Hello,

We sell robotics kits to schools and hobbyists under our own brand, and we need a two-wheel servo robot chassis. Pupils add a controller, a battery and sensors, and program it the same day. We expect to sell 20,000 a year and can pay 8 US dollars each, ex works.

It must carry 0.2 kg of battery and controller, reach 0.35 m/s on a level floor at 6 V, and climb a 10 degree ramp with that load. It runs indoors on floors and tables. Pupils will hold a wheel while it is driven, and the drive must survive that. Nobody should cut a finger on it. The frame should be in our red.

Our carton leaves 190 x 115 x 70 mm for the built robot, and freight limits it to 160 g without payload. The supply is 4.8 to 6 V. Each wheel is commanded by ordinary servo pulses through a three-way plug for 2.54 mm pins, which must reach the deck. Controllers and battery boxes are held by two M2.5 screws, anywhere from 25 to 45 mm apart.

Pupils will later add one micro servo at the front, with its shaft upright on the centre line. A four-wheel version will follow, in which two more driven wheels take over the front. The same frame must accept all of these without drilling. The added servos are 23.2 x 12.5 mm, with M2 ear holes 28 mm apart.

You are a servo works. As we understand it, your moulding tools open straight, without slides, and final assembly is hand work with screwdrivers, so please design for that.

Regards,
Product manager, classroom kits

# The design

**What the ramp, the carton and the pupils ask**

1. Loads. I budget 138 g for the robot; with 0.2 kg on the deck that is 0.338 kg, or 3.32 N. A 10 degree ramp takes 3.32 × sin 10° = 0.58 N, about 9 mN m at each of two 60 mm wheels. A held wheel is far worse: it sees the full stall torque, so stall sizes the gears.

2. Wheel size. 0.35 m/s on 60 mm wheels is 111 rpm. Our micro servo, geared for endless rotation, gives about 131 rpm at 6 V, which is 0.41 m/s. A 50 mm wheel would reach only 0.34 m/s. A 70 mm wheel would use up the carton's height.

**Standing on three points**

3. Two driven wheels at the tail, 95 mm apart, steer by their difference in speed. Four driven wheels would double the servos and scrub sideways in every turn.

4. The nose needs a free support. A fixed skid is cheapest, but at 83 mm from the axle it would carry about 1.6 N and drag 0.5 N at a friction of 0.3. On the ramp the tyres would then need a friction coefficient of about 0.63. With a caster they need 0.58 N / 1.7 N = 0.34; climbing tail first, with the weight about 45 mm up, takes 0.58 × 45 / 83 = 0.3 N off them, so I count on 0.45. I take a stock 32 mm swivel caster, bought riveted because we don't rivet.

5. The caster stands 43.5 mm high. With 1.5 mm sheet on it the deck top is at 45 mm, so the drive axis goes 15 mm below the deck top.

**One plate for every servo**

6. A flat deck with bolted brackets adds screws and hand work. A moulded frame needs slides for the servo windows in its flanks. One folded plate needs neither.

7. The plate is 5052-H32 aluminium, 1.5 mm thick, about 50 g. Everything else is 88 g, so the mass limit leaves 72 g, or steel 0.73 mm thick. Bending stiffness goes with E·t³: 210 × 0.39 = 82 for that steel, against 70 × 3.4 = 236 for the aluminium.

8. The plate has five windows of 23.4 x 12.8 mm, each with 2.2 mm holes 28 mm apart: two in the tail tabs for the drive, two in the nose tabs for the four-wheel version, one in the deck. The deck window sits 5.4 mm off centre, which puts that servo's shaft on the centre line. Its body clears the swinging caster wheel by more than 2 mm.

9. Three slots fan out along the deck. Between the outer two, a pair of screws can sit from about 19 to 53 mm apart. The slanted slots are 2.9 mm wide, measured square to their edges, which passes M2.5.

**From 19,500 rpm to walking pace**

10. Bought gear motors would still need a driver that reads servo pulses. Our own servo contains one, so its motor, case and board layout serve here. The output has no stop, and a trimmer on the board sets the rest point. The board gains a resettable fuse in the motor's line, for held wheels.

11. Four spur stages, 47/9, 37/11, 35/12 and 29/10, give 149 : 1. The motor's 1.42 mN m at stall becomes 1.42 × 149 × 0.7, or about 147 mN m, at the wheel. The fuse's resistance takes some of it, but I size the gears without that. The fuse holds 0.2 A of the motor's 0.8 A, so a quarter, 37 mN m, is the rated torque, about four times what the ramp asks. Three stages would need 5.3 : 1 each; at 6 mm centres the last pinion would be 1.9 mm in pitch diameter, round a 1 mm pin.

12. At stall the last pinion gives 147 / 2.9 = 51 mN m and about a tenth more for friction, so the last mesh carries 56 mN m / 1.54 mm = 36 N. Over a 3.9 mm face, module 0.3 and a form factor near 0.4, that is about 77 MPa at the root. Hence glass-filled nylon against glass-filled PBT. The fast, lightly loaded first gear is acetal.

13. The same 36 N bends the 1 mm gear pin: 36 × 6.55 × 2.15 / 8.7 = 58 N mm, over 0.098 mm³, about 590 MPa. It has to be hardened steel.

14. The output turns in plain bores, because ball bearings don't fit the price. Its 4.9 mm neck runs in the gear cover and a 1.2 mm steel shaft in the middle case, about 10 mm apart. The wheel's middle overhangs the neck bearing by about 4.5 mm. With half the loaded robot on one wheel, 1.7 N, the neck bearing takes 2.4 N from it; the gears add about 25 N at stall.

**Wheels, grip and leads**

15. The ABS wheel is pushed on a 20-tooth spline and held by one central screw. A silicone tyre, moulded 1.2 mm small, is stretched over a rib on the rim. On the wheel it grows to about 61 mm, so the tail rides half a millimetre high.

16. Each 200 mm lead leaves its case at the bottom seam, where the case pinches its insulation. The 7.9 mm plug comes up through a 10 mm notch in the tail slot. No lead crosses a moving joint.

**How each piece is made**

- Chassis: progressive die. At an assumed two minutes each, cutting and folding singly would take about 670 hours a year. Each flank is one straight bend at 1.5 mm inner radius. Tumbling takes off the burrs, then it is anodised red.
- Case parts: injection-moulded ABS, open along the output axis, with 0.6 degree draft.
- Gears: injection moulded, wheel and pinion in one, with sunken gates so that no gate mark rubs. The output gear is moulded over its shaft.
- Wheel: injection moulded, parted in its middle plane and gated under the tyre.
- Tyre: compression moulded round a loose core ring.
- Driver board: FR4, with a 1.8 A bridge for the motor's 0.8 A at stall, and the fuse soldered on beside the trimmer.
- Bought: caster, motors, brass pinions, pins, shafts, trimmers, fuses, leads, screws and nuts.

**Putting it together**

1. Press the pinion on the motor and the motor into the middle case; solder the board to its tags.
2. Fit the gear pin, the first, second and third gears, then the output with its shaft. Grease them.
3. Close both covers with four long screws. Run the servo and set its rest point now.
4. Push each servo outward through its tail window; fix it with two M2 screws and nuts.
5. Bolt on the caster with four M3 screws.
6. Stretch on the tyres, then fit and screw the wheels.

To change a servo, take its wheel off first: the hub covers one ear screw.

**Against the brief**

- Size: about 170 x 103 x 61 mm, in a carton of 190 x 115 x 70 mm. Met.
- Mass: 138 g of the 160 g allowed. Met.
- Speed: 0.41 m/s unloaded at 6 V, for 0.35 m/s asked. The fuse's 2.6 ohm lowers the stall torque to 147 × 7.5 / 10.1 = 109 mN m, so at 0.35 m/s each wheel still gives 109 × (1 - 0.35 / 0.41) = 16 mN m. Even the ramp asks only 9. Met.
- Payload and ramp: torque met, 9 mN m of the rated 37; grip to be tested on school floors.
- Held wheel: not met as drawn, and the gears are still to be tested. The last mesh's roots reach about 60 % of what the resins bear, by estimate. Without a fuse, a long stall puts 0.8 A × 6 V = 4.8 W into a tiny motor. That heats its 3.2 g by about 3 degrees a second at first, enough to ruin the winding and soften the case that pupils touch. The fuse in the motor's line opens from 0.42 A; at 4.8 V a held wheel still draws 4.8 / (7.5 + 2.6) = 0.48 A. But slow-speed pulses can keep the current below 0.42 A, and then up to 0.42² × 7.5 = 1.3 W stays in the winding with nothing to cut it off. Before release, held wheels must show that winding and case are spared at 4.8 V as well as at 6 V, also under slow-speed pulses, and that the fuse stays closed on the ramp. If slow pulses still overheat the motor, the board needs a cut-off by temperature, which has to be worked out and isn't in the model. A wheel forced round by hand is not calculated; its load on the gear teeth has to be worked out before release.
- Plug: met; the notch is under 40 mm from where the lead leaves its case, so over 160 mm of lead can come up on deck. Supply and pulses: to be tested, as the board's program still has to be proven.
- Two-screw mounting, 25 to 45 mm: met, as the slots take M2.5 from 19 to 53 mm. M3 may bind in the slanted slots.
- Front servo: met; 23.2 x 12.5 mm goes into 23.4 x 12.8 mm, with the shaft on the centre line.
- Four-wheel version: met by the same windows in the nose tabs, but the caster must come off, and the deck then sits 1.2 mm lower at the nose.
- Safe edges: to be checked on tumbled plates.
- Red frame: anodised red; the shade is still to be matched to the customer's.
- Price: not costed. The single plate, our own servo, plain bearings and stock caster serve it, but parts, labour and tooling at 20,000 a year have yet to be added up against the 8 US dollars.
- Moulds and assembly: no moulded piece needs a slide. Final assembly takes screwdrivers, and a small spanner for the nuts.

Other trade-offs: the wheels have no encoders, so straight running depends on trimming. The servos face opposite ways and take opposite commands. Once they are mounted, their trim holes face each other 35 mm apart and need an angled driver.

design.py (build123d, millimetres) builds the pieces and their assembly, and ends with product, the parts list, where each made piece names the folder of its shop programs. Its other words: bodies: what moves as one, the first standing still; joins: how the copies of a body hold; joints: a tree, each at 0 in the pose drawn; couples: gears, screws, belts and cables; rolls: how it runs on the floor; cables: drawn only; order: each copy with the way it comes from, and how far; show: about six seconds of the product at work; along: threaded on before the wire is fixed; yearly: how many are made in a year; spec: the ratings, loads, sizes and flows of such a product; drives: what moves each axis; tools: tool points with their payload; tolerances: datums, sizes and fits that matter, by piece. Part 1 of 2:

FILE: design.py
"""Two-wheel servo robot chassis: a folded deck, two continuous-rotation micro servos with spoked wheels, and a swivel caster."""

from math import acos, atan2, cos, degrees, hypot, pi, prod, radians, sin, tan

from build123d import *


ON_BASE = (Align.CENTER, Align.CENTER, Align.MIN)
HANGING = (Align.CENTER, Align.CENTER, Align.MAX)
DRAFT = 0.6
PRESS, PIN_PRESS = 0.03, 0.01  # interference of press fits, and of those on the gear pin and the motor's shaft, on the diameter

# Servo: z runs from the bottom cover up the output axis, +x toward the lead.
CASE_LENGTH, CASE_WIDTH, CASE_CORNER, WALL = 23.2, 12.5, 0.8, 1.1
CASE_X = -5.4  # middle of the case, from the output axis
LOWER_SEAM, UPPER_SEAM, EAR_TOP, CASE_TOP, TURRET_TOP, SPLINE_TOP = 4, 16, 18.2, 22.4, 26.7, 30
EAR_SPAN, EAR_PITCH, EAR_HOLE, EAR_SLIT = 32.4, 28, 2.2, 1.2
TURRET_D, PIN_TURRET_D, TURRET_EDGE, CASE_EDGE, TRIM_HOLE = 12.1, 6.4, 0.2, 0.5, 5.5
SPLINE_D, SPLINE_ROOT, SPLINE_TEETH, SPLINE_LENGTH, LEAD_IN = 4.8, 4.3, 20, 3, 0.3  # micro servo spline
ROOF = 1.1  # the middle case's deck and the gear cover's top
DECK_UNDER = UPPER_SEAM - ROOF
CASE_SCREW_D, CASE_SCREW_LENGTH, CASE_SCREW_HEAD, CASE_SCREW_SEAT = 1.2, 19, (2, 0.6), 0.8
CASE_SCREW_INSET, CASE_SCREW_HOLE, CASE_SCREW_PILOT, PILOT_DEPTH, POST_D, FOOT_POST_D = 1.85, 1.35, 1, 4.5, 3.2, 3.6
CASE_SCREWS = [(CASE_X + i * (CASE_LENGTH / 2 - CASE_SCREW_INSET), j * (CASE_WIDTH / 2 - CASE_SCREW_INSET)) for i in (1, -1) for j in (1, -1)]
LUG_LENGTH, LUG_THICK, LUG_HEIGHT, LUG_PLAY, LUG_TAPER = 2, 0.9, 0.8, 0.04, 8  # the lugs that set the covers on the middle case
TOP_LUGS_X, BOTTOM_LUGS_X = (1.2, -12), (1, -6.5)
RIB_THICK, RIB_FOOT, MOTOR_PAD, MOTOR_PLAY = 1.3, 9, (1, 3), 0.05  # the motor's pocket
WEB_FOOT, KEEPER_X, KEEPER_REACH = 12, -2.4, 0.7  # the ribs under the deck, and the two that keep the board down

# Gear train, from the motor out, 149 : 1: module, pinion teeth, wheel teeth, the pinion's profile shift, tip diameters of pinion and wheel.
# The contact ratio is 1.35 or more, and 1.15 or more with the bores' play taken up. At stall the last stage's roots see about 75 MPa,
# some 60 % of what its glass-filled resins bear; each moulded pinion has a rim about one tooth deep.
STAGES = [(0.2, 9, 47, 0.5, 2.34, 9.66), (0.25, 11, 37, 0.6, 3.48, 9.62), (0.25, 12, 35, 0.65, 3.74, 9.36), (0.3, 10, 29, 0.6, 3.87, 9.42)]
CENTRES = [5.6, 6, 6, 6]
PRESSURE_ANGLE, BACKLASH, TIP_CLEARANCE = 22.5, 0.12, 0.06  # backlash in modules
PIN_X = -CENTRES[-1]
MOTOR_X = PIN_X - CENTRES[0]
PIN_D, PIN_LENGTH, PIN_FOOT, PIN_BOSS_D, PIN_END_PLAY, PIN_LEAD_IN = 1, 14, 12.15, 2.8, 0.1, 0.1
SHAFT_D, SHAFT_LENGTH, SHAFT_FOOT, SHAFT_BOSS_D, BORE_PLAY = 1.2, 10, 14, 3.6, 0.05  # the output's steel shaft
PINION_LEVELS = (16.1, 17.5)  # underside and top
FIRST_LEVELS, SECOND_LEVELS, THIRD_LEVELS = (16.15, 17.05, 18.55), (17.3, 18.35, 20.65), (18.6, 20.45, 24.7)  # underside, top of the wheel, top of the pinion
OUTPUT_LEVELS = (20.7, 24.6, 24.7)  # underside, top of the teeth, thrust shoulder
GATE_PITS, GATE_PIT_R, GATE_PIT_D, GATE_PIT_DEPTH = 3, 2.7, 1.4, 0.35  # they sink the gate marks under each gear
THRUST_GAP, BEARING_UNDER, GEAR_ROOM = 0.05, 24.8, 0.17
NECK_D, NECK_PLAY, SHOULDER_D, OUTPUT_PILOT, OUTPUT_PILOT_DEPTH = 4.9, 0.12, 6.8, 1.7, 5.3

# Motor, board and lead
MOTOR_D, MOTOR_FLATS, MOTOR_LENGTH, MOTOR_SHAFT_D, MOTOR_NOSE, MOTOR_TAIL = 10, 8, 11, 0.8, (4, 0.8), (2.8, 0.8)
ARMATURE_D, ARMATURE_LENGTH, AIR_GAP = 6.8, 7, 0.2
TAG_SIZE, TAG_Y, TAG_SLOT, TERMINAL_END = (1.2, 0.3), 3, (1.6, 0.7), 2.4
BOARD_LENGTH, BOARD_WIDTH, BOARD_THICK, BOARD_CHAMFER, BOARD_TOP = 20.6, 8.8, 0.8, 2.2, 3.8
BOARD_MOTOR_HOLE, BOARD_PLAY = 3.2, 0.1
TRIMMER_X, TRIMMER_BASE, TRIMMER_ROTOR, TRIMMER_SLOT = 0.2, (3.6, 3.8, 0.6), (3, 0.6), (2.3, 0.5)  # a 3 mm chip trimmer
FUSE_X, FUSE_SIZE = -5.5, (1.6, 3.2, 0.8)  # a 1206 chip, between the trimmer and the motor's tail
WIRE_D, WIRE_PITCH, WIRE_NOTCH, WIRE_HOLE, WIRE_PAD_X = 1.2, 1.27, 1, 0.65, 3.4  # 26 AWG flat lead
WIRE_LEVEL = LOWER_SEAM + WIRE_NOTCH / 2
PLUG_SIZE, PLUG_PITCH, CONTACT_SIZE, HEADER_PIN = (7.9, 14, 2.6), 2.54, (1.6, 11, 1.6), 0.64  # JR servo socket for 2.54 mm headers

# Wheel: z is its axis, the outer face looks to +z.
TYRE_D, TYRE_WIDTH, TYRE_SHOULDER, TYRE_STRETCH = 60, 8, 0.7, 1.2
TREAD_COUNT, TREAD_WIDTH, TREAD_DEPTH = 180, 6.4, 0.3
RIM_D, RIM_BORE, RIM_EDGE, RIM_RIB_D, RIM_RIB_WIDTH, RIM_RIB_EDGE, RIM_DRAFT = 52, 48, 0.5, 55.9, 5, 0.6, 1.5
HUB_D, HUB_THICK, HUB_HOLE_PITCH, HUB_HOLE, HUB_PIT_D, HUB_PIT_DEPTH = 19.2, 4, 12.7, 2.7, 2.3, 2.4
SPOKES, SPOKE_ROOT, SPOKE_TIP, SPOKE_TIP_THICK, SPOKE_SLOT, SPOKE_SLOT_SPAN = 5, 6.6, 4.6, 3, 2.2, (11, 22.2)
SPOKE_EDGE, SPOKE_BLEND = 0.3, 0.9  # radii of a spoke's edges, and of its blend into the rim
SOCKET_BOSS_D, SCREW_RECESS_D, SCREW_SEAT = 7, 4.4, 1
WHEEL_SCREW_D, WHEEL_SCREW_LENGTH, WHEEL_SCREW_HEAD, WHEEL_SCREW_HOLE = 2, 6, (3.8, 1.66), 2.2
TRACK = 95

# Chassis: y runs from the nose tip to the tail, z = 0 is the top of the deck. Outlines are (x, y, corner radius).
LENGTH, WIDTH, SHEET, BEND_R = 156, 74, 1.5, 1.5
BEND_X = WIDTH / 2 - SHEET - BEND_R
SHOULDER_Y, PUNCH_R = 26.7, 0.5
NOSE = [(21.6, 0, 1), (28.8, 18.5, 20), (28.8, SHOULDER_Y, PUNCH_R)]
NOSE_SLOT = [(18, 5.6, 1), (22.7, 17.6, 1), (20.1, 18.6, 1), (16.2, 9.3, 1)]
WINDOW_LENGTH, WINDOW_WIDTH, WINDOW_R, DECK_WINDOW_Y = 23.4, 12.8, 0.3, 22.8  # for a 9 g servo
NOSE_WINDOW, TAIL_WINDOW = (48.6, -13.8), (134.2, -15)
STRIP_DEPTH, NOSE_TAB_DEPTH, TAIL_TAB_DEPTH, TAB_R = 6.8, 24.6, 25.8, 6
FLANGE = [(SHOULDER_Y, -7.5, 3), (32.6, -NOSE_TAB_DEPTH, TAB_R), (65.4, -NOSE_TAB_DEPTH, TAB_R), (71.2, -STRIP_DEPTH, 4),
          (110.6, -STRIP_DEPTH, 3), (117.4, -TAIL_TAB_DEPTH, TAB_R), (153.2, -TAIL_TAB_DEPTH, TAB_R), (LENGTH, -11, 10)]  # (y, z, corner radius)
SLOT_WIDTH, FAN_START, FAN_END, FAN_START_X, FAN_END_X = 3.1, 73.4, 124.2, 8.9, 27.3
TAIL_SLOT_LENGTH, TAIL_SLOT_Y, NOTCH_WIDTH, NOTCH_Y = 59, 148.2, 10, 141.5
DECK_HOLE, SPARE_HOLE_PITCH, SPARE_HOLE_Y = 3.2, 40, 75.4

# Caster, a stock 32 mm plate caster that comes riveted: z = 0 is the top of its plate, the wheel trails toward +x.
CASTER_Y, CASTER_PITCH, CASTER_HOLE = 56.6, (30, 24), 4.2
PLATE_SIDE = [(20.4, -16, 4), (15.6, 0, 25), (20.4, 16, 4)]  # 38 x 32 over its rounded corners
STEEL, FORM_R = 1, 1.2  # sheet and its inner forming radius
ROLLER_D, ROLLER_WIDTH, ROLLER_CROWN, ROLLER_EDGE, ROLLER_RIM_BORE, TRAIL = 32, 13, 0.3, 0.6, 25, 11
ROLLER_HUB_D, ROLLER_HUB_EDGE, ROLLER_BOSS_D, ROLLER_HUB_LENGTH = 11, 2, 6.4, 16.7
ROLLER_WEB, ROLLER_BORE, ROLLER_DRAFT = 2.6, 4.2, 1.5
FORK_D, FORK_GAP, FORK_SKIRT, FORK_EYE_R, FORK_WAIST_R, FORK_SWEEP_X, FORK_SWEEP_R = 26, 17.2, -8, 4.5, 2, -6, 8
AXLE_D, AXLE_HEAD, AXLE_HOLLOW = 4, (6.5, 1.4), (2.8, 2.4)  # a semi-tubular rivet
BALL_D, BALL_PLAY, BALL_SUNK, UPPER_RACE_R, UPPER_BALLS, LOWER_BALLS, RACE_ANGLE, RACE_DEPTH = 3, 0.02, 0.15, 9, 17, 12, 30, 1
SWIVEL_PLAY = 0.1  # over the lower balls
DISH_DEPTH, DISH_R, DISH_RIM_R, CUP_D = 1.5, 4, 6.8, 19.6
KINGPIN_D, KINGPIN_HEAD, KINGPIN_PEEN, FORK_HOLE = 5, (8.4, 1.5), (5.4, 1.1), 5.3

# Fasteners: thread, length, head diameter and height; nuts: thread, across flats, height
SERVO_SCREW, SERVO_NUT = (2, 8, 4, 1.6), (2, 4, 1.6)
CASTER_SCREW, CASTER_NUT = (3, 6, 5.5, 2), (3, 5.5, 2.4)

SWIVEL = 35
WHEEL_TURNS = (-22, -12)
PLUG_X, PLUG_Y, LOOP_X, LOOP_Y, LOOP_Z = 25, 135, 33.5, 56, 39.5  # the leads are stowed under the deck

# Worked out
AXLE_Y, AXLE_Z = TAIL_WINDOW[0] - CASE_X, TYRE_D / 2
DECK_Z = AXLE_Z - TAIL_WINDOW[1]
SERVO_X = WIDTH / 2 - SHEET - EAR_TOP
WHEEL_LEVEL = TRACK / 2 - SERVO_X
CASTER_Z = DECK_Z - SHEET
ROLLER_LEVEL = ROLLER_D / 2 - CASTER_Z
BALL_REACH = BALL_D / 2 + BALL_PLAY
BALL_OVER_VEE = BALL_REACH / cos(radians(RACE_ANGLE))
RACE_HALF = RACE_DEPTH / tan(radians(RACE_ANGLE))
UPPER_BALL_LEVEL = BALL_SUNK - STEEL - BALL_REACH
FORK_TOP = UPPER_BALL_LEVEL - BALL_OVER_VEE + RACE_DEPTH
LOWER_BALL_LEVEL = FORK_TOP - STEEL - SWIVEL_PLAY - BALL_REACH
LOWER_RACE_R = UPPER_RACE_R - RACE_HALF - (STEEL + BALL_REACH) * tan(radians(RACE_ANGLE / 2))
CUP_TOP = LOWER_BALL_LEVEL - BALL_OVER_VEE + RACE_DEPTH + BALL_SUNK


# ---------------------------------------------------------------- outlines

def rounded(corners):
    """A face through corners (x, y) or (x, y, radius)."""
    turn = sum(a[0] * b[1] - b[0] * a[1] for a, b in zip(corners, corners[1:] + corners[:1]))
    with BuildSketch() as face:
        Polygon(*[corner[:2] for corner in (corners if turn > 0 else corners[::-1])], align=None)
        for x, y, radius in (corner for corner in corners if len(corner) == 3):
            fillet(face.vertices().sort_by_distance((x, y, 0))[0], radius)
    return face.sketch


def other_side(corners):
    return [(-x, *rest) for x, *rest in corners[::-1]]


def oblong(x, y, length, width, radius):
    return [(x + i * length / 2, y + j * width / 2, radius) for i, j in ((-1, -1), (1, -1), (1, 1), (-1, 1))]


def polar(radius, angle):
    return radius * cos(radians(angle)), radius * sin(radians(angle))


def involute(angle):
    return tan(angle) - angle


def gear_outline(module, teeth, shift, tip, root, first_tooth):
    """Involute teeth with fully rounded roots, between two radii; the middle of the first one lies at the angle first_tooth."""
    alpha = radians(PRESSURE_ANGLE)
    base = module * teeth / 2 * cos(alpha)

    def lean(radius):
        return acos(min(base / radius, 1))

    def half_tooth(radius):
        return (pi / 2 + 2 * shift * tan(alpha) - BACKLASH / 2) / teeth + involute(alpha) - involute(lean(radius))

    def root_under(radius):
        """The bottom of the arc that touches both flanks of a gap at this radius."""
        gap = pi / teeth - half_tooth(radius)
        return radius * (cos(lean(radius)) - sin(gap)) / cos(lean(radius) + gap)

    def on_flank(radius, way):
        return polar(radius, way * degrees(half_tooth(radius)))

    foot = min((root + k * (tip - root) / 500 for k in range(500)), key=lambda radius: abs(root_under(radius) - root))
    start = base if foot < base - 0.01 else max(foot, base)
    foot = foot if foot < base - 0.01 else start
    with BuildLine() as tooth:
        for way in (-1, 1):
            ThreePointArc(*[on_flank(start + part * (tip - start), way) for part in (0, 0.45, 1)])
            if foot < start:
                Line(on_flank(foot, way), on_flank(start, way))
        Line(on_flank(tip, -1), on_flank(tip, 1))
        ThreePointArc(on_flank(foot, 1), polar(root, 180 / teeth), polar(foot, 360 / teeth - degrees(half_tooth(foot))))
    with BuildSketch() as outline:
        make_face([edge.rotate(Axis.Z, first_tooth + k * 360 / teeth) for k in range(teeth) for edge in tooth.edges()])
    return outline.sketch


def pinion_outline(stage, toward):
    """A stage's pinion, with a tooth pointing at its wheel."""
    module, teeth, _, shift, tip_d, wheel_d = STAGES[stage]
    return gear_outline(module, teeth, shift, tip_d / 2, CENTRES[stage] - wheel_d / 2 - TIP_CLEARANCE, toward)


def wheel_outline(stage, toward):
    """A stage's wheel, with a gap facing its pinion. Its profile shift fills the centre distance."""
    module, pinion_teeth, teeth, pinion_shift, pinion_d, tip_d = STAGES[stage]
    alpha, half_sum = radians(PRESSURE_ANGLE), (pinion_teeth + teeth) / 2
    working = acos(module * half_sum * cos(alpha) / CENTRES[stage])
    shift = half_sum * (involute(working) - involute(alpha)) / tan(alpha) - pinion_shift
    return gear_outline(module, teeth, shift, tip_d / 2, CENTRES[stage] - pinion_d / 2 - TIP_CLEARANCE, toward + 180 / teeth)


def spline_outline(under=0.0):
    """The micro servo spline: 4.8 mm, 20 teeth."""
    step = 360 / SPLINE_TEETH
    tooth = ((SPLINE_ROOT, -0.4), (SPLINE_D, -0.12), (SPLINE_D, 0.12), (SPLINE_ROOT, 0.4))
    return rounded([polar((d - under) / 2, (k + part) * step) for k in range(SPLINE_TEETH) for d, part in tooth])


# ---------------------------------------------------------------- chassis

def deck_openings():
    near, far = TAIL_SLOT_Y - SLOT_WIDTH / 2, TAIL_SLOT_Y + SLOT_WIDTH / 2
    tail = [(x, y, PUNCH_R) for x, y in ((NOTCH_WIDTH / 2, NOTCH_Y), (NOTCH_WIDTH / 2, near), (TAIL_SLOT_LENGTH / 2, near), (TAIL_SLOT_LENGTH / 2, far))]
    fans = [[(way * x + edge * SLOT_WIDTH / 2, y, PUNCH_R)
             for x, y, edge in ((FAN_START_X, FAN_START, -1), (FAN_START_X, FAN_START, 1), (FAN_END_X, FAN_END, 1), (FAN_END_X, FAN_END, -1))] for way in (-1, 0, 1)]
    nose = NOSE_SLOT + other_side(NOSE_SLOT)
    return [nose, oblong(CASE_X, DECK_WINDOW_Y, WINDOW_LENGTH, WINDOW_WIDTH, WINDOW_R), *fans, tail + other_side(tail)]


def deck_holes():
    """(x, y, diameter): for the caster, the two spare ones, and for the ears of a third servo."""
    caster = [(i * CASTER_PITCH[0] / 2, CASTER_Y + j * CASTER_PITCH[1] / 2, DECK_HOLE) for i in (-1, 1) for j in (-1, 1)]
    spare = [(i * SPARE_HOLE_PITCH / 2, SPARE_HOLE_Y, DECK_HOLE) for i in (-1, 1)]
    return caster + spare + [(CASE_X + i * EAR_PITCH / 2, DECK_WINDOW_Y, EAR_HOLE) for i in (-1, 1)]


def make_chassis():
    bend_z = -SHEET - BEND_R
    with BuildPart() as side:
        with BuildSketch(Plane.XZ.offset(-SHOULDER_Y)):
            with Locations((BEND_X, bend_z)):
                Circle(BEND_R + SHEET)
                Circle(BEND_R, mode=Mode.SUBTRACT)
                Rectangle(BEND_R + SHEET, BEND_R + SHEET, align=Align.MIN, mode=Mode.INTERSECT)
        extrude(amount=SHOULDER_Y - LENGTH)
        with BuildSketch(Plane.YZ.offset(WIDTH / 2 - SHEET)):
            add(rounded([(SHOULDER_Y, bend_z), *FLANGE, (LENGTH, bend_z)]))
            with Locations(NOSE_WINDOW, TAIL_WINDOW):
                RectangleRounded(WINDOW_LENGTH, WINDOW_WIDTH, WINDOW_R, mode=Mode.SUBTRACT)
                with GridLocations(EAR_PITCH, 0, 2, 1):
                    Circle(EAR_HOLE / 2, mode=Mode.SUBTRACT)
        extrude(amount=SHEET)
    with BuildPart() as chassis:
        with BuildSketch():
            half = [*NOSE, (BEND_X, SHOULDER_Y), (BEND_X, LENGTH)]
            add(rounded(half + other_side(half)))
            for opening in deck_openings():
                add(rounded(opening), mode=Mode.SUBTRACT)
            for x, y, d in deck_holes():
                with Locations((x, y)):
                    Circle(d / 2, mode=Mode.SUBTRACT)
        extrude(amount=-SHEET)
        add(side.part)
        mirror(side.part, Plane.YZ)
    return chassis.part


# ---------------------------------------------------------------- wheel

def make_wheel():
    half, lean = TYRE_WIDTH / 2, tan(radians(RIM_DRAFT))
    bore, socket_floor = RIM_BORE / 2 - half * lean, SPLINE_TOP - WHEEL_LEVEL
    socket_mouth = socket_floor - SPLINE_LENGTH + 0.2
    with BuildPart() as spokes:
        with BuildSketch():
            Circle(HUB_D / 2)
            with PolarLocations(0, SPOKES):
                add(rounded([(HUB_D / 2 - 1, -SPOKE_ROOT / 2), (bore + 1, -SPOKE_TIP / 2), (bore + 1, SPOKE_TIP / 2), (HUB_D / 2 - 1, SPOKE_ROOT / 2)]))
        extrude(amount=HUB_THICK / 2, taper=RIM_DRAFT)
        with BuildSketch(Plane.XZ):
            add(rounded([(HUB_D / 2 + 1, HUB_THICK / 2), (RIM_D / 2, SPOKE_TIP_THICK / 2), (RIM_D / 2, half), (HUB_D / 2 + 1, half)]))
        revolve(axis=Axis.Z, mode=Mode.SUBTRACT)
        upper = [face for face in spokes.faces() if face.normal_at().Z > 0.9]
        outline = [edge for face in upper for edge in face.edges() if sum(edge in other.edges() for other in upper) == 1]
        fillet([edge for edge in outline if hypot(edge.center().X, edge.center().Y) < bore], SPOKE_EDGE)
    with BuildPart() as wheel:
        with BuildSketch(Plane.XZ):
            rib = RIM_RIB_WIDTH / 2
            add(rounded([(bore, 0), (RIM_RIB_D / 2, 0), (RIM_RIB_D / 2 - rib * lean, rib, RIM_RIB_EDGE), (RIM_D / 2, rib),
                         (RIM_D / 2 - (half - rib) * lean, half, RIM_EDGE), (RIM_BORE / 2, half, RIM_EDGE)]))
        revolve(axis=Axis.Z)
        add(spokes.part)
        fillet([edge for edge in wheel.edges() if 0.01 < edge.center().Z < HUB_THICK / 2 and abs(hypot(edge.center().X, edge.center().Y) - bore) < 0.1], SPOKE_BLEND)
        with BuildSketch():
            with PolarLocations(sum(SPOKE_SLOT_SPAN) / 2, SPOKES):
                SlotOverall(SPOKE_SLOT_SPAN[1] - SPOKE_SLOT_SPAN[0], SPOKE_SLOT)
        extrude(amount=HUB_THICK / 2, taper=-RIM_DRAFT, mode=Mode.SUBTRACT)
        mirror(about=Plane.XY)
        with Locations((0, 0, socket_mouth)):
            Cylinder(SOCKET_BOSS_D / 2, -socket_mouth, align=ON_BASE)
        with BuildSketch(Plane.XY.offset(socket_mouth)):
            add(spline_outline(PRESS))
        extrude(amount=socket_floor - socket_mouth, mode=Mode.SUBTRACT)
        with Locations((0, 0, socket_mouth)):
            Cone(SPLINE_D / 2 + LEAD_IN / 2, SPLINE_D / 2 - 1.5 * LEAD_IN, 2 * LEAD_IN, align=ON_BASE, mode=Mode.SUBTRACT)
        with Locations((0, 0, HUB_THICK / 2)):
            CounterBoreHole(WHEEL_SCREW_HOLE / 2, SCREW_RECESS_D / 2, HUB_THICK / 2 - SCREW_SEAT)
            with GridLocations(0, HUB_HOLE_PITCH, 1, 2):
                Hole(HUB_HOLE / 2)
        with Locations((0, 0, -HUB_THICK / 2)):
            with GridLocations(HUB_HOLE_PITCH, 0, 2, 1):
                Cylinder(HUB_PIT_D / 2, HUB_PIT_DEPTH, align=ON_BASE, mode=Mode.SUBTRACT)
    return wheel.part


def make_tyre():
    """Its bore is 2 % under the rim's size, so that it grips."""
    # Drawn as moulded; stretched on the rim it is about 1 mm larger
    bead, groove = (RIM_D - TYRE_STRETCH) / 2, (RIM_RIB_D - TYRE_STRETCH) / 2
    side = [(TYRE_D / 2 - TREAD_DEPTH - 0.05, TYRE_WIDTH / 2, TYRE_SHOULDER), (bead, TYRE_WIDTH / 2, 0.4), (bead, RIM_RIB_WIDTH / 2), (groove, RIM_RIB_WIDTH / 2, RIM_RIB_EDGE)]
    with BuildPart() as tyre:
        with BuildSketch(Plane.XZ):
            add(rounded(side + [(r, -z, *edge) for r, z, *edge in side[::-1]]))
        revolve(axis=Axis.Z)
        with BuildSketch(Plane.XY.offset(-TREAD_WIDTH / 2)):
            rib = ((TREAD_DEPTH, -0.35), (0, -0.25), (0, 0.25), (TREAD_DEPTH, 0.35))
            Polygon(*[polar(TYRE_D / 2 - below, (k + part) * 360 / TREAD_COUNT) for k in range(TREAD_COUNT) for below, part in rib], align=None)
            Circle((TYRE_D + RIM_RIB_D) / 4, mode=Mode.SUBTRACT)
        extrude(amount=TREAD_WIDTH)
    return tyre.part


# ---------------------------------------------------------------- servo case

def case_outline(length, width, inset=0.0):
    with BuildSketch() as outline:
        with Locations((CASE_X, 0)):
            RectangleRounded(length - 2 * inset, width - 2 * inset, CASE_CORNER - inset / 2)
    return outline.sketch


def post_outline(d):
    """The four screw posts, each run into its corner of the walls."""
    reach = CASE_SCREW_INSET - WALL / 2
    with BuildSketch() as outline:
        for x, y in CASE_SCREWS:
            i, j = (1 if x > CASE_X else -1), (1 if y > 0 else -1)
            add(rounded([(x - i * d / 2, y - j * d / 2, d / 2), (x + i * reach, y - j * d / 2), (x + i * reach, y + j * reach), (x - i * d / 2, y + j * reach)]))
    return outline.sketch


def make_middle_case():
    pocket = MOTOR_FLATS / 2 + MOTOR_PLAY
    with BuildPart() as case:
        with BuildSketch(Plane.XY.offset(LOWER_SEAM)):
            add(case_outline(CASE_LENGTH, CASE_WIDTH))
        extrude(amount=UPPER_SEAM - LOWER_SEAM, taper=DRAFT)
        with BuildSketch(Plane.XY.offset(LOWER_SEAM)):
            add(case_outline(CASE_LENGTH, CASE_WIDTH, WALL))
        extrude(amount=DECK_UNDER - LOWER_SEAM, taper=DRAFT, mode=Mode.SUBTRACT)
        # A cross rib and a pad take the motor's flats.
        with BuildSketch(Plane.XY.offset(DECK_UNDER)):
            with Locations((MOTOR_X + pocket + RIB_THICK / 2, 0)):
                Rectangle(RIB_THICK, CASE_WIDTH - WALL)
            with Locations((MOTOR_X - pocket - MOTOR_PAD[0] / 2, 0)):
                Rectangle(*MOTOR_PAD)
        extrude(amount=RIB_FOOT - DECK_UNDER, taper=DRAFT)
        # A cross of ribs carries the two bosses, and the wheel's inward thrust, to the walls.
        with BuildSketch(Plane.XY.offset(DECK_UNDER)):
            with Locations((PIN_X, 0)):
                Rectangle(CASE_X + (CASE_LENGTH - WALL) / 2 - PIN_X, RIB_THICK, align=(Align.MIN, Align.CENTER))
            Rectangle(RIB_THICK, CASE_WIDTH - WALL)
        extrude(amount=WEB_FOOT - DECK_UNDER, taper=DRAFT)
        # Two ribs on the walls back the board up against the trimming screwdriver.
        with BuildSketch(Plane.XY.offset(DECK_UNDER)):
            keeper = BOARD_WIDTH / 2 - KEEPER_REACH
            with Locations((KEEPER_X, 0)):
                Rectangle(RIB_THICK, CASE_WIDTH - WALL)
                Rectangle(2 * RIB_THICK, 2 * keeper, mode=Mode.SUBTRACT)
        extrude(amount=LOWER_SEAM - DECK_UNDER, taper=DRAFT)
        # The gear pin's boss stands out above the deck as the first gear's thrust face.
        with Locations((PIN_X, 0, PIN_FOOT - ROOF)):
            Cylinder(PIN_BOSS_D / 2, FIRST_LEVELS[0] - THRUST_GAP - PIN_FOOT + ROOF, align=ON_BASE)
        with Locations((PIN_X, 0, PIN_FOOT)):
            Cylinder((PIN_D - PIN_PRESS) / 2, PIN_LENGTH, align=ON_BASE, mode=Mode.SUBTRACT)
        # The output's inner bearing. Its floor takes an inward push on the wheel; its top, eased round the first gear, carries the second gear.
        with Locations((0, 0, SHAFT_FOOT - THRUST_GAP - ROOF)):
            Cylinder(SHAFT_BOSS_D / 2, DECK_UNDER - SHAFT_FOOT + THRUST_GAP + ROOF, align=ON_BASE)
        with BuildSketch(Plane.XY.offset(UPPER_SEAM)):
            Circle(SHAFT_BOSS_D / 2)
            with Locations((PIN_X, 0)):
                Circle(STAGES[0][-1] / 2 + GEAR_ROOM, mode=Mode.SUBTRACT)
        extrude(amount=SECOND_LEVELS[0] - THRUST_GAP - UPPER_SEAM)
        with Locations((0, 0, SHAFT_FOOT - THRUST_GAP)):
            Cylinder((SHAFT_D + BORE_PLAY) / 2, SHAFT_LENGTH, align=ON_BASE, mode=Mode.SUBTRACT)
        for x, d, level in ((PIN_X, PIN_D - PIN_PRESS, FIRST_LEVELS[0]), (0, SHAFT_D + BORE_PLAY, SECOND_LEVELS[0])):
            with Locations((x, 0, level - THRUST_GAP)):
                Cone(d / 2, d / 2 + PIN_LEAD_IN, LEAD_IN, align=HANGING, mode=Mode.SUBTRACT)
        inset = WALL + LUG_PLAY + LUG_THICK / 2
        with BuildSketch(Plane.XY.offset(UPPER_SEAM)):
            with Locations(*[(x, j * (CASE_WIDTH / 2 - inset)) for x in TOP_LUGS_X for j in (-1, 1)]):
                Rectangle(LUG_LENGTH, LUG_THICK)
            with Locations(*[(CASE_X + i * (CASE_LENGTH / 2 - inset), 0) for i in (-1, 1)]):
                Rectangle(LUG_THICK, LUG_LENGTH)
        extrude(amount=LUG_HEIGHT, taper=LUG_TAPER)
        with BuildSketch(Plane.XY.offset(DECK_UNDER)):
            with Locations((MOTOR_X, 0)):
                Circle((MOTOR_NOSE[0] - PRESS) / 2)
        extrude(amount=ROOF, mode=Mode.SUBTRACT)
        with Locations(*CASE_SCREWS):
            Hole(CASE_SCREW_HOLE / 2)
        # The lead's insulation is squeezed between this notch and the bottom cover's rim.
        with Locations((CASE_X + (CASE_LENGTH - WALL) / 2, 0, LOWER_SEAM)):
            Box(2 * WALL, 3 * WIRE_PITCH, WIRE_NOTCH, align=ON_BASE, mode=Mode.SUBTRACT)
    return case.part


def make_gear_cover():
    output_room, pinion_room = STAGES[1][-1] / 2 + GEAR_ROOM, STAGES[-1][-2] / 2 + 1.5 * GEAR_ROOM
    ceiling = CASE_TOP - ROOF
    with BuildPart() as cover:
        with BuildSketch(Plane.XY.offset(UPPER_SEAM)):
            add(case_outline(CASE_LENGTH, CASE_WIDTH))
        extrude(amount=CASE_TOP - UPPER_SEAM, taper=DRAFT)
        fillet(cover.faces().sort_by(Axis.Z)[-1].edges(), CASE_EDGE)
        with BuildSketch(Plane.XY.offset(UPPER_SEAM)):
            add(case_outline(EAR_SPAN, CASE_WIDTH))
        extrude(amount=EAR_TOP - UPPER_SEAM, taper=DRAFT)
        for x, d in ((0, TURRET_D), (PIN_X, PIN_TURRET_D)):
            with BuildSketch(Plane.XZ):
                lean = (TURRET_TOP - ceiling) * tan(radians(DRAFT))
                add(rounded([(x, ceiling), (x + d / 2, ceiling), (x + d / 2 - lean, TURRET_TOP - TURRET_EDGE), (x + d / 2 - lean - TURRET_EDGE, TURRET_TOP), (x, TURRET_TOP)]))
            revolve(axis=Axis((x, 0, 0), (0, 0, 1)))
        with BuildSketch(Plane.XY.offset(UPPER_SEAM)):
            add(case_outline(CASE_LENGTH, CASE_WIDTH, WALL))
        extrude(amount=ceiling - UPPER_SEAM, taper=DRAFT, mode=Mode.SUBTRACT)
        with BuildSketch(Plane.XY.offset(UPPER_SEAM)):
            add(post_outline(POST_D))
        extrude(amount=ceiling - UPPER_SEAM, taper=-DRAFT)
        for x, radius in ((0, output_room), (PIN_X, pinion_room)):
            with BuildSketch(Plane.XY.offset(UPPER_SEAM)):
                with Locations((x, 0)):
                    Circle(radius)
            extrude(amount=TURRET_TOP - ROOF - UPPER_SEAM, taper=DRAFT, mode=Mode.SUBTRACT)
        with Locations(*[(x, y, UPPER_SEAM) for x, y in CASE_SCREWS]):
            Cone(CASE_SCREW_PILOT / 2, CASE_SCREW_PILOT / 2 - PILOT_DEPTH * tan(radians(DRAFT)), PILOT_DEPTH, align=ON_BASE, mode=Mode.SUBTRACT)
        # The output's outer bearing, and the gear pin's upper seat
        with BuildSketch(Plane.XY.offset(BEARING_UNDER)):
            Circle(SHOULDER_D / 2)
            with Locations((PIN_X, 0)):
                Circle(PIN_BOSS_D / 2)
        extrude(amount=TURRET_TOP - ROOF - BEARING_UNDER)
        Hole((NECK_D + NECK_PLAY) / 2)
        with Locations((PIN_X, 0, BEARING_UNDER)):
            Cylinder((PIN_D + PRESS) / 2, PIN_FOOT + PIN_LENGTH + PIN_END_PLAY - BEARING_UNDER, align=ON_BASE, mode=Mode.SUBTRACT)
            Cone(PIN_D / 2 + PIN_LEAD_IN, PIN_D / 2, PIN_LEAD_IN, align=ON_BASE, mode=Mode.SUBTRACT)
        with BuildSketch(Plane.XY.offset(UPPER_SEAM)):
            with Locations((CASE_X, 0)):
                with PolarLocations(EAR_PITCH / 2, 2):
                    Circle(EAR_HOLE / 2)
                    Rectangle(EAR_SPAN - EAR_PITCH, EAR_SLIT, align=(Align.MIN, Align.CENTER))
        extrude(amount=EAR_TOP - UPPER_SEAM, mode=Mode.SUBTRACT)
    return cover.part


def make_bottom_cover():
    lug_inner, lug_outer = BOARD_WIDTH / 2 + BOARD_PLAY, CASE_WIDTH / 2 - WALL - LUG_PLAY
    with BuildPart() as cover:
        with BuildSketch(Plane.XY.offset(LOWER_SEAM)):
            add(case_outline(CASE_LENGTH, CASE_WIDTH))
        extrude(amount=-LOWER_SEAM, taper=DRAFT)
        fillet(cover.faces().sort_by(Axis.Z)[0].edges(), 0.4)
        with BuildSketch(Plane.XY.offset(LOWER_SEAM)):
            add(case_outline(CASE_LENGTH, CASE_WIDTH, WALL))
        extrude(amount=WALL - LOWER_SEAM, taper=DRAFT, mode=Mode.SUBTRACT)
        # The board lies on the four posts, between four lugs whose tips enter the middle case.
        with BuildSketch(Plane.XY.offset(BOARD_TOP - BOARD_THICK)):
            add(post_outline(FOOT_POST_D))
        extrude(amount=WALL - BOARD_TOP + BOARD_THICK, taper=-DRAFT)
        in_wall = (CASE_WIDTH - WALL) / 2
        lug = [(lug_inner - 0.05, WALL), (in_wall, WALL), (in_wall, LOWER_SEAM), (lug_outer, LOWER_SEAM), (lug_outer - 0.1, LOWER_SEAM + LUG_HEIGHT), (lug_inner + 0.05, LOWER_SEAM + LUG_HEIGHT)]
        with BuildSketch(*[Plane.YZ.offset(x) for x in BOTTOM_LUGS_X]):
            add(rounded(lug))
            add(rounded(other_side(lug)))
        extrude(amount=LUG_LENGTH / 2, both=True)
        # The screw heads sit in recesses that are open at the corners.
        with BuildSketch():
            recess = CASE_SCREW_HEAD[0] / 2 + 0.15
            for x, y in CASE_SCREWS:
                with Locations((x + (recess if x > CASE_X else -recess), y + (recess if y > 0 else -recess))):
                    RectangleRounded(4 * recess, 4 * recess, recess)
        extrude(amount=CASE_SCREW_SEAT, mode=Mode.SUBTRACT)
        with Locations(*CASE_SCREWS):
            Hole(CASE_SCREW_HOLE / 2)
        Hole(TRIM_HOLE / 2)
    return cover.part


# ---------------------------------------------------------------- gears

def make_pinion():
    with BuildPart() as pinion:
        with BuildSketch():
            add(pinion_outline(0, 0))
            Circle((MOTOR_SHAFT_D - PIN_PRESS) / 2, mode=Mode.SUBTRACT)
        extrude(amount=PINION_LEVELS[1] - PINION_LEVELS[0])
    return pinion.part


def gate_pits():
    with BuildPart() as pits:
        with PolarLocations(GATE_PIT_R, GATE_PITS):
            Cone(GATE_PIT_D / 2, (GATE_PIT_D - GATE_PIT_DEPTH) / 2, GATE_PIT_DEPTH, align=ON_BASE)
    return pits.part


def compound_gear(levels, wheel, pinion, shaft_d):
    under, wheel_top, pinion_top = levels
    with BuildPart() as gear:
        extrude(wheel, amount=wheel_top - under)
        extrude(pinion, amount=pinion_top - under)
        add(gate_pits(), mode=Mode.SUBTRACT)
        Hole((shaft_d + BORE_PLAY) / 2)
    return gear.part


def make_first_gear():
    return compound_gear(FIRST_LEVELS, wheel_outline(0, 180), pinion_outline(1, 0), PIN_D)


def make_second_gear():
    return compound_gear(SECOND_LEVELS, wheel_outline(1, 180), pinion_outline(2, 180), SHAFT_D)


def make_third_gear():
    return compound_gear(THIRD_LEVELS, wheel_outline(2, 0), pinion_outline(3, 0), PIN_D)


def make_output_gear():
    """It has no stop lug. It is moulded over the end of the output shaft."""
    under, teeth_top, shoulder = OUTPUT_LEVELS
    top = SPLINE_TOP - under
    with BuildPart() as gear:
        extrude(wheel_outline(3, 180), amount=teeth_top - under)
        Cylinder(SHOULDER_D / 2, shoulder - under, align=ON_BASE)
        Cylinder(NECK_D / 2, top - SPLINE_LENGTH, align=ON_BASE)
        extrude(spline_outline(), amount=top)
        with BuildSketch(Plane.XZ):
            add(rounded([(SPLINE_D / 2 - LEAD_IN, top), (SPLINE_D / 2 + LEAD_IN, top - 2 * LEAD_IN), (SPLINE_D / 2 + LEAD_IN, top)]))
        revolve(axis=Axis.Z, mode=Mode.SUBTRACT)
        add(gate_pits(), mode=Mode.SUBTRACT)
        add(Pos(Z=SHAFT_FOOT - under) * make_output_shaft(), mode=Mode.SUBTRACT)
        with Locations((0, 0, top)):
            CounterSinkHole(OUTPUT_PILOT / 2, WHEEL_SCREW_HOLE / 2, OUTPUT_PILOT_DEPTH, 90)
    return gear.part


# ---------------------------------------------------------------- electrics

def make_driver_board():
    """Its parts stand on the side toward the bottom cover, with the rest point's trimmer behind the hole in it."""
    with BuildPart() as board:
        with BuildSketch() as outline:
            with Locations((CASE_X, 0)):
                Rectangle(BOARD_LENGTH, BOARD_WIDTH)
            chamfer(outline.vertices(), BOARD_CHAMFER)
            with Locations((MOTOR_X, 0)):
                Circle(BOARD_MOTOR_HOLE / 2, mode=Mode.SUBTRACT)
                with GridLocations(0, 2 * TAG_Y, 1, 2):
                    SlotOverall(*TAG_SLOT, mode=Mode.SUBTRACT)
            with Locations(*[(WIRE_PAD_X, k * WIRE_PITCH) for k in (-1, 0, 1)]):
                Circle(WIRE_HOLE / 2, mode=Mode.SUBTRACT)
        extrude(amount=BOARD_THICK)
    return board.part


def make_trimmer():
    """It is set once, with a screwdriver, and nothing that runs touches it."""
    with BuildPart() as trimmer:
        Box(*TRIMMER_BASE, align=ON_BASE)
        with BuildSketch(trimmer.faces().sort_by(Axis.Z)[-1]):
            Circle(TRIMMER_ROTOR[0] / 2)
            with PolarLocations(0, 2, angular_range=180):
                Rectangle(*TRIMMER_SLOT, mode=Mode.SUBTRACT)
        extrude(amount=TRIMMER_ROTOR[1])
    return trimmer.part


def make_fuse():
    """It lies in the motor's line and opens from 0.42 A, which a wheel held under slow-speed pulses may not draw."""
    with BuildPart() as fuse:
        Box(*FUSE_SIZE, align=ON_BASE)
    return fuse.part


def make_motor():
    """Can, magnets and end cap of a flat-sided micro motor; the front face is z = 0."""
    with BuildPart() as motor:
        with BuildSketch():
            Circle(MOTOR_D / 2)
            Rectangle(MOTOR_FLATS, 2 * MOTOR_D, mode=Mode.INTERSECT)
        extrude(amount=-MOTOR_LENGTH)
        chamfer(motor.faces().sort_by(Axis.Z)[-1].edges(), LEAD_IN)
        Cylinder(MOTOR_NOSE[0] / 2, MOTOR_NOSE[1], align=ON_BASE)
        chamfer(motor.faces().sort_by(Axis.Z)[-1].edges(), LEAD_IN / 2)
        with Locations((0, 0, -MOTOR_LENGTH)):
            Cylinder(MOTOR_TAIL[0] / 2, MOTOR_TAIL[1], align=HANGING)
            with GridLocations(0, 2 * TAG_Y, 1, 2):
                Box(*TAG_SIZE, DECK_UNDER - MOTOR_LENGTH - TERMINAL_END, align=HANGING)
        with Locations((0, 0, -MOTOR_LENGTH / 2)):
            Cylinder(ARMATURE_D / 2 + AIR_GAP, ARMATURE_LENGTH + AIR_GAP, mode=Mode.SUBTRACT)
        with Locations((0, 0, -MOTOR_LENGTH)):
            Cylinder(MOTOR_SHAFT_D / 2 + 0.02, 2 * MOTOR_LENGTH, align=ON_BASE, mode=Mode.SUBTRACT)
    return motor.part


def make_motor_rotor():
    with BuildPart() as rotor:
        with Locations((0, 0, THRUST_GAP - MOTOR_LENGTH)):
            Cylinder(MOTOR_SHAFT_D / 2, PINION_LEVELS[1] - DECK_UNDER + MOTOR_LENGTH - THRUST_GAP, align=ON_BASE)
        chamfer(rotor.faces().sort_by(Axis.Z)[-1].edges(), 0.1)
        with Locations((0, 0, -MOTOR_LENGTH / 2)):
            Cylinder(ARMATURE_D / 2, ARMATURE_LENGTH)
    return rotor.part


def make_plug():
    """The lead enters at -y, the header's pins at +y."""
    width, length, height = PLUG_SIZE
    with BuildPart() as plug:
        Box(width, length, height)
        chamfer(plug.edges().filter_by(Axis.Y).group_by(Axis.Z)[-1], 0.5)  # keys the socket
        with GridLocations(PLUG_PITCH, 0, 3, 1):
            with Locations((0, -1, 0)):
                Box(CONTACT_SIZE[0], length, CONTACT_SIZE[2], mode=Mode.SUBTRACT)
            Box(1, length, 1, mode=Mode.SUBTRACT)
            with Locations((0, 1, height / 2)):
                Box(1.2, 3, height / 2, mode=Mode.SUBTRACT)
    return plug.part


def make_contact():
    with BuildPart() as contact:
        Box(*CONTACT_SIZE)
        with Locations((0, CONTACT_SIZE[1] / 2, 0)):
            Box(HEADER_PIN, CONTACT_SIZE[1], HEADER_PIN, mode=Mode.SUBTRACT)
    return contact.part


# ---------------------------------------------------------------- caster

def pressed_faces(top):
    """Upper and lower side of a pressed section, as (r, z, radius), from the corners of its upper side. It starts and ends level."""
    upper, lower = [top[0]], [(top[0][0], top[0][1] - STEEL)]
    for a, (r, z), b in zip(top, top[1:], top[2:]):
        before, after = atan2(z - a[1], r - a[0]), atan2(b[1] - z, b[0] - r)
        middle, reach = (before + after) / 2, STEEL / cos((after - before) / 2)
        hollow = after > before
        upper.append((r, z, FORM_R + (0 if hollow else STEEL)))
        lower.append((r + reach * sin(middle), z - reach * cos(middle), FORM_R + (STEEL if hollow else 0)))
    return upper + [top[-1]], lower + [(top[-1][0], top[-1][1] - STEEL)]


def race(radius, level, edge):
    """The upper side of a disc with a V groove for a ring of balls."""
    return [(0, level), (radius - RACE_HALF, level), (radius, level - RACE_DEPTH), (radius + RACE_HALF, level), (edge, level)]


def dish(edge):
    return [(0, -DISH_DEPTH), (DISH_R, -DISH_DEPTH), (DISH_RIM_R, 0), (edge, 0)]


def make_caster_plate():
    """What stands still: the plate, the swivel rivet and its cup."""
    (head_d, head_height), (peen_d, peen_height), seat = KINGPIN_HEAD, KINGPIN_PEEN, CUP_TOP - STEEL
    with BuildPart() as plate:
        for top in (dish(CASTER_PITCH[0]), race(LOWER_RACE_R, CUP_TOP, CUP_D / 2)):
            upper, lower = pressed_faces(top)
            with BuildSketch(Plane.XZ):
                add(rounded(upper + lower[::-1]))
            revolve(axis=Axis.Z)
        with BuildSketch(Plane.XZ):
            add(rounded([(0, seat - head_height), (head_d / 2, seat - head_height, 0.8), (head_d / 2, seat), (KINGPIN_D / 2, seat), (KINGPIN_D / 2, -DISH_DEPTH),
                         (peen_d / 2, -DISH_DEPTH), (peen_d / 2, peen_height - DISH_DEPTH, 0.7), (0, peen_height - DISH_DEPTH)]))
        revolve(axis=Axis.Z)
        extrude(rounded(PLATE_SIDE + other_side(PLATE_SIDE)), amount=FORK_D, both=True, mode=Mode.INTERSECT)
        with GridLocations(*CASTER_PITCH, 2, 2):
            Hole(CASTER_HOLE / 2)
        for radius, level, count in ((LOWER_RACE_R, LOWER_BALL_LEVEL, LOWER_BALLS), (UPPER_RACE_R, UPPER_BALL_LEVEL, UPPER_BALLS)):
            with Locations((0, 0, level)):
                with PolarLocations(radius, count, start_angle=180 / count / 2):
                    Sphere(BALL_D / 2, rotation=(90, 0, 0))
    return plate.part


def fork_form(inset):
    """The fork's pressed form: its outside (inset 0) or the room inside it (inset STEEL)."""
    depth, tail = FORK_TOP - ROLLER_LEVEL + 2 * FORK_EYE_R, TRAIL + 3 * FORK_EYE_R
    groove = pressed_faces(race(UPPER_RACE_R, FORK_TOP, FORK_D))[bool(inset)]
    with BuildPart() as form:
        with BuildSketch(Plane.XY.offset(FORK_TOP - inset)) as plan:
            Circle(FORK_D / 2 - inset)
            Rectangle(tail, FORK_GAP + 2 * (STEEL - inset), align=(Align.MIN, Align.CENTER))
            fillet(plan.vertices().filter_by(lambda v: 0 < v.X < TRAIL), FORK_WAIST_R + inset)
        extrude(amount=inset - depth)
        rim = form.faces().sort_by(Axis.Z)[-1].edges().sort_by(Axis.X)[:-1]
        fillet(rim, STEEL * 1.8 - inset)
        with BuildSketch(Plane.XZ):
            add(rounded([*groove, (FORK_D, 0), (0, 0)]))
        revolve(axis=Axis.Z, mode=Mode.SUBTRACT)
    return form.part


def make_caster_fork():
    """With its axle, which has a head on one leg and is rolled over on the other."""
    (head_d, head_height), (hollow_d, hollow_depth), grip = AXLE_HEAD, AXLE_HOLLOW, FORK_GAP / 2 + STEEL
    with BuildPart() as fork:
        add(fork_form(0))
        add(fork_form(STEEL), mode=Mode.SUBTRACT)
        with BuildSketch(Plane.XZ):
            sweep_top, back_top = (FORK_SWEEP_X, FORK_SKIRT), (FORK_D / 2, FORK_SKIRT)
            tangents = []
            for (x, z), way in ((sweep_top, 1), (back_top, -1)):
                angle = degrees(atan2(z - ROLLER_LEVEL, x - TRAIL) + way * acos(FORK_EYE_R / hypot(z - ROLLER_LEVEL, x - TRAIL)))
                tangents.append(tuple(Vector(TRAIL, ROLLER_LEVEL) + polar(FORK_EYE_R, angle))[:2])
            add(rounded([(-FORK_D, 0), (-FORK_D, FORK_SKIRT), (*sweep_top, FORK_SWEEP_R), *tangents, (*back_top, FORK_SWEEP_R), (FORK_D / 2, 0)]))
            with Locations((TRAIL, ROLLER_LEVEL)):
                Circle(FORK_EYE_R)
        extrude(amount=FORK_D, both=True, mode=Mode.INTERSECT)
        Hole(FORK_HOLE / 2)
        with BuildSketch(Plane((TRAIL, 0, ROLLER_LEVEL))):
            head = [(AXLE_D / 2, grip), (head_d / 2, grip), (head_d / 2, grip + head_height, 0.8 * head_height), (0, grip + head_height)]
            add(rounded(head + [(r, -y, *edge) for r, y, *edge in head[::-1]]))
        revolve(axis=Axis((TRAIL, 0, ROLLER_LEVEL), (0, 1, 0)))
        with Locations(Plane((TRAIL, -grip - head_height, ROLLER_LEVEL), z_dir=(0, -1, 0))):
            CounterSinkHole(hollow_d / 2, AXLE_D / 2, hollow_depth, 90)
    return fork.part


def make_caster_wheel():
    half, hub, web, lean = ROLLER_WIDTH / 2, ROLLER_HUB_LENGTH / 2, ROLLER_WEB / 2, tan(radians(ROLLER_DRAFT))
    with BuildPart() as wheel:
        with BuildSketch(Plane.XZ) as section:
            with BuildLine():
                shoulder, hub_edge = (ROLLER_D / 2 - ROLLER_CROWN, half), (ROLLER_HUB_D / 2, hub - STEEL)
                TangentArc((ROLLER_D / 2, 0), shoulder, tangent=(-lean, 1))
                Polyline(shoulder, (ROLLER_RIM_BORE / 2, half), (ROLLER_RIM_BORE / 2 - (half - web) * lean, web), (ROLLER_HUB_D / 2 + (hub - web) * lean, web),
                         hub_edge, (ROLLER_BOSS_D / 2, hub - STEEL), (ROLLER_BOSS_D / 2, hub), (ROLLER_BORE / 2, hub), (ROLLER_BORE / 2, 0), (ROLLER_D / 2, 0))
            make_face()
            fillet(section.vertices().filter_by(lambda v: abs(v.Y - half) < 0.01 or abs(v.Y - web) < 0.01), ROLLER_EDGE)
            fillet(section.vertices().sort_by_distance((*hub_edge, 0))[0], ROLLER_HUB_EDGE)
        revolve(axis=Axis.Z)
        mirror(about=Plane.XY)
    return wheel.part


# ---------------------------------------------------------------- standard parts

def make_screw(d, length, head_d, head_height, point=0.0):
    """A pan head screw with a cross recess."""
    tip = [(0.1 * d, -length), (d / 2, point - length)] if point else [(0.38 * d, -length), (d / 2, 0.12 * d - length)]
    with BuildPart() as screw:
        with BuildSketch(Plane.XZ):
            add(rounded([(0, -length), *tip, (d / 2, 0), (head_d / 2, 0), (head_d / 2, head_height, 0.58 * head_height), (0, head_height)]))
        revolve(axis=Axis.Z)
        with BuildSketch(Plane.XZ, Plane.YZ):
            add(rounded([(-0.28 * head_d, head_height), (-0.1 * head_d, 0.3 * head_height), (0.1 * head_d, 0.3 * head_height), (0.28 * head_d, head_height)]))
        extrude(amount=0.06 * head_d, both=True, mode=Mode.SUBTRACT)
    return screw.part


def make_nut(d, flats, height):
    with BuildPart() as nut:
        with BuildSketch(Plane.XZ):
            bevel = 0.1 * flats
            add(rounded([(d / 2, 0), (flats / 2, 0), (flats / 2 + bevel, 0.7 * bevel), (flats / 2 + bevel, height - 0.7 * bevel), (flats / 2, height), (d / 2, height)]))
        revolve(axis=Axis.Z)
        with BuildSketch():
            RegularPolygon(flats / 2, 6, major_radius=False)
        extrude(amount=height, mode=Mode.INTERSECT)
    return nut.part


def steel_pin(d, length):
    with BuildPart() as pin:
        Cylinder(d / 2, length, align=ON_BASE)
        chamfer(pin.edges().filter_by(GeomType.CIRCLE), PIN_LEAD_IN)
    return pin.part


def make_gear_pin():
    return steel_pin(PIN_D, PIN_LENGTH)


def make_output_shaft():
    return steel_pin(SHAFT_D, SHAFT_LENGTH)


# ---------------------------------------------------------------- places

def shafts(x, level, stages):
    """A place in each servo on the shaft that lies so many gear stages before the wheel, turned as the wheel turns it."""
    ratio = prod(-wheel / pinion for _, pinion, wheel, *_ in STAGES[len(STAGES) - stages:])
    return [servo * Pos(x, 0, level) * Rot(Z=turn * ratio) for servo, turn in zip(SERVOS, WHEEL_TURNS)]


SIDES = (("left", -1), ("right", 1))
SERVOS = [Plane((way * SERVO_X, AXLE_Y, AXLE_Z), x_dir=(0, 1, 0), z_dir=(way, 0, 0)).location for _, way in SIDES]
WHEELS = shafts(0, WHEEL_LEVEL, 0)
EARS = [servo * Pos(CASE_X + i * EAR_PITCH / 2) for servo in SERVOS for i in (-1, 1)]
PLUG_Z = AXLE_Z + (CASE_WIDTH + PLUG_SIZE[2]) / 2
PLUGS = [Pos(way * PLUG_X, PLUG_Y, PLUG_Z) for _, way in SIDES]
CONTACT_Y = (PLUG_SIZE[1] - CONTACT_SIZE[1]) / 2 - 1
CASTER = Pos(0, CASTER_Y, CASTER_Z)
CASTER_BOLTS = [CASTER * Pos(i * CASTER_PITCH[0] / 2, j * CASTER_PITCH[1] / 2) for i in (-1, 1) for j in (-1, 1)]
FORK = CASTER * Rot(Z=-90 - SWIVEL)
ROLLER = FORK * Pos(TRAIL, 0, ROLLER_LEVEL) * Rot(X=90)


def copies(piece, places, within=Location()):
    return [place * within * piece for place in places]

if __name__ == "__main__":
    assembly = Compound(children=[
        Pos(Z=DECK_Z) * make_chassis(),  # Chassis-1
        *copies(make_middle_case(), SERVOS),  # Middle case
        *copies(make_gear_cover(), SERVOS),  # Gear cover
        *copies(make_bottom_cover(), SERVOS),  # Bottom cover
        *copies(make_screw(CASE_SCREW_D, CASE_SCREW_LENGTH, *CASE_SCREW_HEAD), [s * Pos(x, y, CASE_SCREW_SEAT) for s in SERVOS for x, y in CASE_SCREWS], Rot(X=180)),  # Case screw
        *copies(make_motor(), SERVOS, Pos(MOTOR_X, 0, DECK_UNDER)),  # Motor
        *copies(make_motor_rotor(), shafts(MOTOR_X, DECK_UNDER, 4)),  # Motor rotor
        *copies(make_pinion(), shafts(MOTOR_X, PINION_LEVELS[0], 4)),  # Pinion
        *copies(make_driver_board(), SERVOS, Pos(Z=BOARD_TOP) * Rot(X=180)),  # Driver board
        *copies(make_trimmer(), SERVOS, Pos(TRIMMER_X, 0, BOARD_TOP - BOARD_THICK) * Rot(X=180)),  # Trimmer
        *copies(make_fuse(), SERVOS, Pos(FUSE_X, 0, BOARD_TOP - BOARD_THICK) * Rot(X=180)),  # Fuse
        *copies(make_gear_pin(), SERVOS, Pos(PIN_X, 0, PIN_FOOT)),  # Gear pin
        *copies(make_output_shaft(), shafts(0, SHAFT_FOOT, 0)),  # Output shaft
        *copies(make_first_gear(), shafts(PIN_X, FIRST_LEVELS[0], 3)),  # First gear
        *copies(make_second_gear(), shafts(0, SECOND_LEVELS[0], 2)),  # Second gear
        *copies(make_third_gear(), shafts(PIN_X, THIRD_LEVELS[0], 1)),  # Third gear
        *copies(make_output_gear(), shafts(0, OUTPUT_LEVELS[0], 0)),  # Output gear
        *copies(make_screw(*SERVO_SCREW), EARS, Pos(Z=EAR_TOP + SHEET)),  # Servo screw
        *copies(make_nut(*SERVO_NUT), EARS, Pos(Z=UPPER_SEAM) * Rot(180, 0, 90)),  # Servo nut
        *copies(make_wheel(), WHEELS),  # Wheel
        *copies(make_tyre(), WHEELS),  # Tyre
        *copies(make_screw(WHEEL_SCREW_D, WHEEL_SCREW_LENGTH, *WHEEL_SCREW_HEAD, point=1), WHEELS, Pos(Z=SCREW_SEAT)),  # Wheel screw
        *copies(make_plug(), PLUGS),  # Plug
        *copies(make_contact(), [plug * Pos(k * PLUG_PITCH, CONTACT_Y) for plug in PLUGS for k in (-1, 0, 1)]),  # Plug contact
        CASTER * make_caster_plate(),  # Caster plate-1
        FORK * make_caster_fork(),  # Caster fork-1
        ROLLER * make_caster_wheel(),  # Caster wheel-1
        *copies(make_screw(*CASTER_SCREW), CASTER_BOLTS, Pos(Z=SHEET)),  # Caster screw
        *copies(make_nut(*CASTER_NUT), CASTER_BOLTS, Pos(Z=-STEEL) * Rot(X=180)),  # Caster nut
    ])


# ---------------------------------------------------------------- product

SERVO_BLUE, GEAR_WHITE = "#1238b0 plastic", "#f2f0e6 plastic"  # the cases are translucent
MOTOR = "brushed DC micro motor 10 x 8 x 11, 6 V, 19500 rpm, 1.42 mNm and 0.8 A at stall"
PLUG = "JR servo socket, 3-way, 2.54 mm, 3 A"
STOCK_CASTER = "swivel castor, 32 x 13 PP wheel, 38 x 32 plate with holes at 30 x 24, double ball race, 10 kg"
UP, DOWN = [0, 0, 1], [0, 0, -1]
RUNNING_BAND, SEAT_BAND, NECK_BAND, COVER_BAND = [-0.025, 0.04], [-0.045, 0.02], [-0.04, 0.04], [-0.05, 0.05]


def point(place):
    return list(place.position)


def names(piece, first, count):
    return [f"{piece}-{k}" for k in range(first, first + count)]


def drive_train(n):
    """Side n from the wheel in: each body's name, its gear, and where its axis lies along the servo."""
    side = SIDES[n - 1][0]
    return [(f"{side} wheel", f"Output gear-{n}", 0), (f"{side} third gear", f"Third gear-{n}", PIN_X), (f"{side} second gear", f"Second gear-{n}", 0),
            (f"{side} first gear", f"First gear-{n}", PIN_X), (f"{side} rotor", f"Pinion-{n}", MOTOR_X)]


def servo_steps(n):
    way = SIDES[n - 1][1]
    above, below = [way, 0, 0], [-way, 0, 0]
    return {"group": f"servo {n}", "steps": [
        {"put": [f"Middle case-{n}"]},
        {"group": f"motor {n}", "steps": [{"put": [f"Motor-{n}", f"Motor rotor-{n}"]}, {"put": [f"Pinion-{n}"], "from": above, "travel": 5}]},
        {"put": [f"@motor {n}"], "from": below, "travel": 18},
        {"group": f"board {n}", "steps": [{"put": [f"Driver board-{n}"]}, {"put": [f"Trimmer-{n}"], "from": below, "travel": 5},
                                         {"put": [f"Fuse-{n}"], "from": below, "travel": 5}]},
        {"put": [f"@board {n}"], "from": below, "travel": 5},
        # 0.1 g of plastic-safe silicone grease, NLGI 1, goes on both pins, all teeth and the output's neck before the gear cover.
        *[{"put": [f"{piece}-{n}"], "from": above, "travel": 15} for piece in ("Gear pin", "First gear", "Second gear", "Third gear")],
        {"group": f"output {n}", "steps": [{"put": [f"Output shaft-{n}"]}, {"put": [f"Output gear-{n}"], "from": above, "travel": 5}]},
        {"put": [f"@output {n}"], "from": above, "travel": 15},
        {"put": [f"Gear cover-{n}"], "from": above, "travel": 15},
        {"put": [f"Bottom cover-{n}"], "from": below, "travel": 6},
        {"put": names("Case screw", 4 * n - 3, 4), "from": below, "travel": 22}]}


def side_steps(n):
    way = SIDES[n - 1][1]
    outside, inside = [way, 0, 0], [-way, 0, 0]
    return [servo_steps(n),
            {"put": [f"@servo {n}"], "path": [[-way * 14, 0, 0], [0, 0, -30]]},
            {"put": names("Servo screw", 2 * n - 1, 2), "from": outside, "travel": 12},
            {"put": names("Servo nut", 2 * n - 1, 2), "from": inside, "travel": 20}]


def wheel_steps(n):
    outside = [SIDES[n - 1][1], 0, 0]
    return [{"group": f"wheel {n}", "steps": [{"put": [f"Wheel-{n}"]}, {"put": [f"Tyre-{n}"], "from": outside, "travel": 12}]},
            {"put": [f"@wheel {n}"], "from": outside, "travel": 10},
            {"put": [f"Wheel screw-{n}"], "from": outside, "travel": 10},
            {"group": f"plug {n}", "steps": [{"put": [f"Plug-{n}", *names("Plug contact", 3 * n - 2, 3)]}]},
            {"put": [f"@plug {n}"], "from": [0, 1, 0], "travel": 32}]
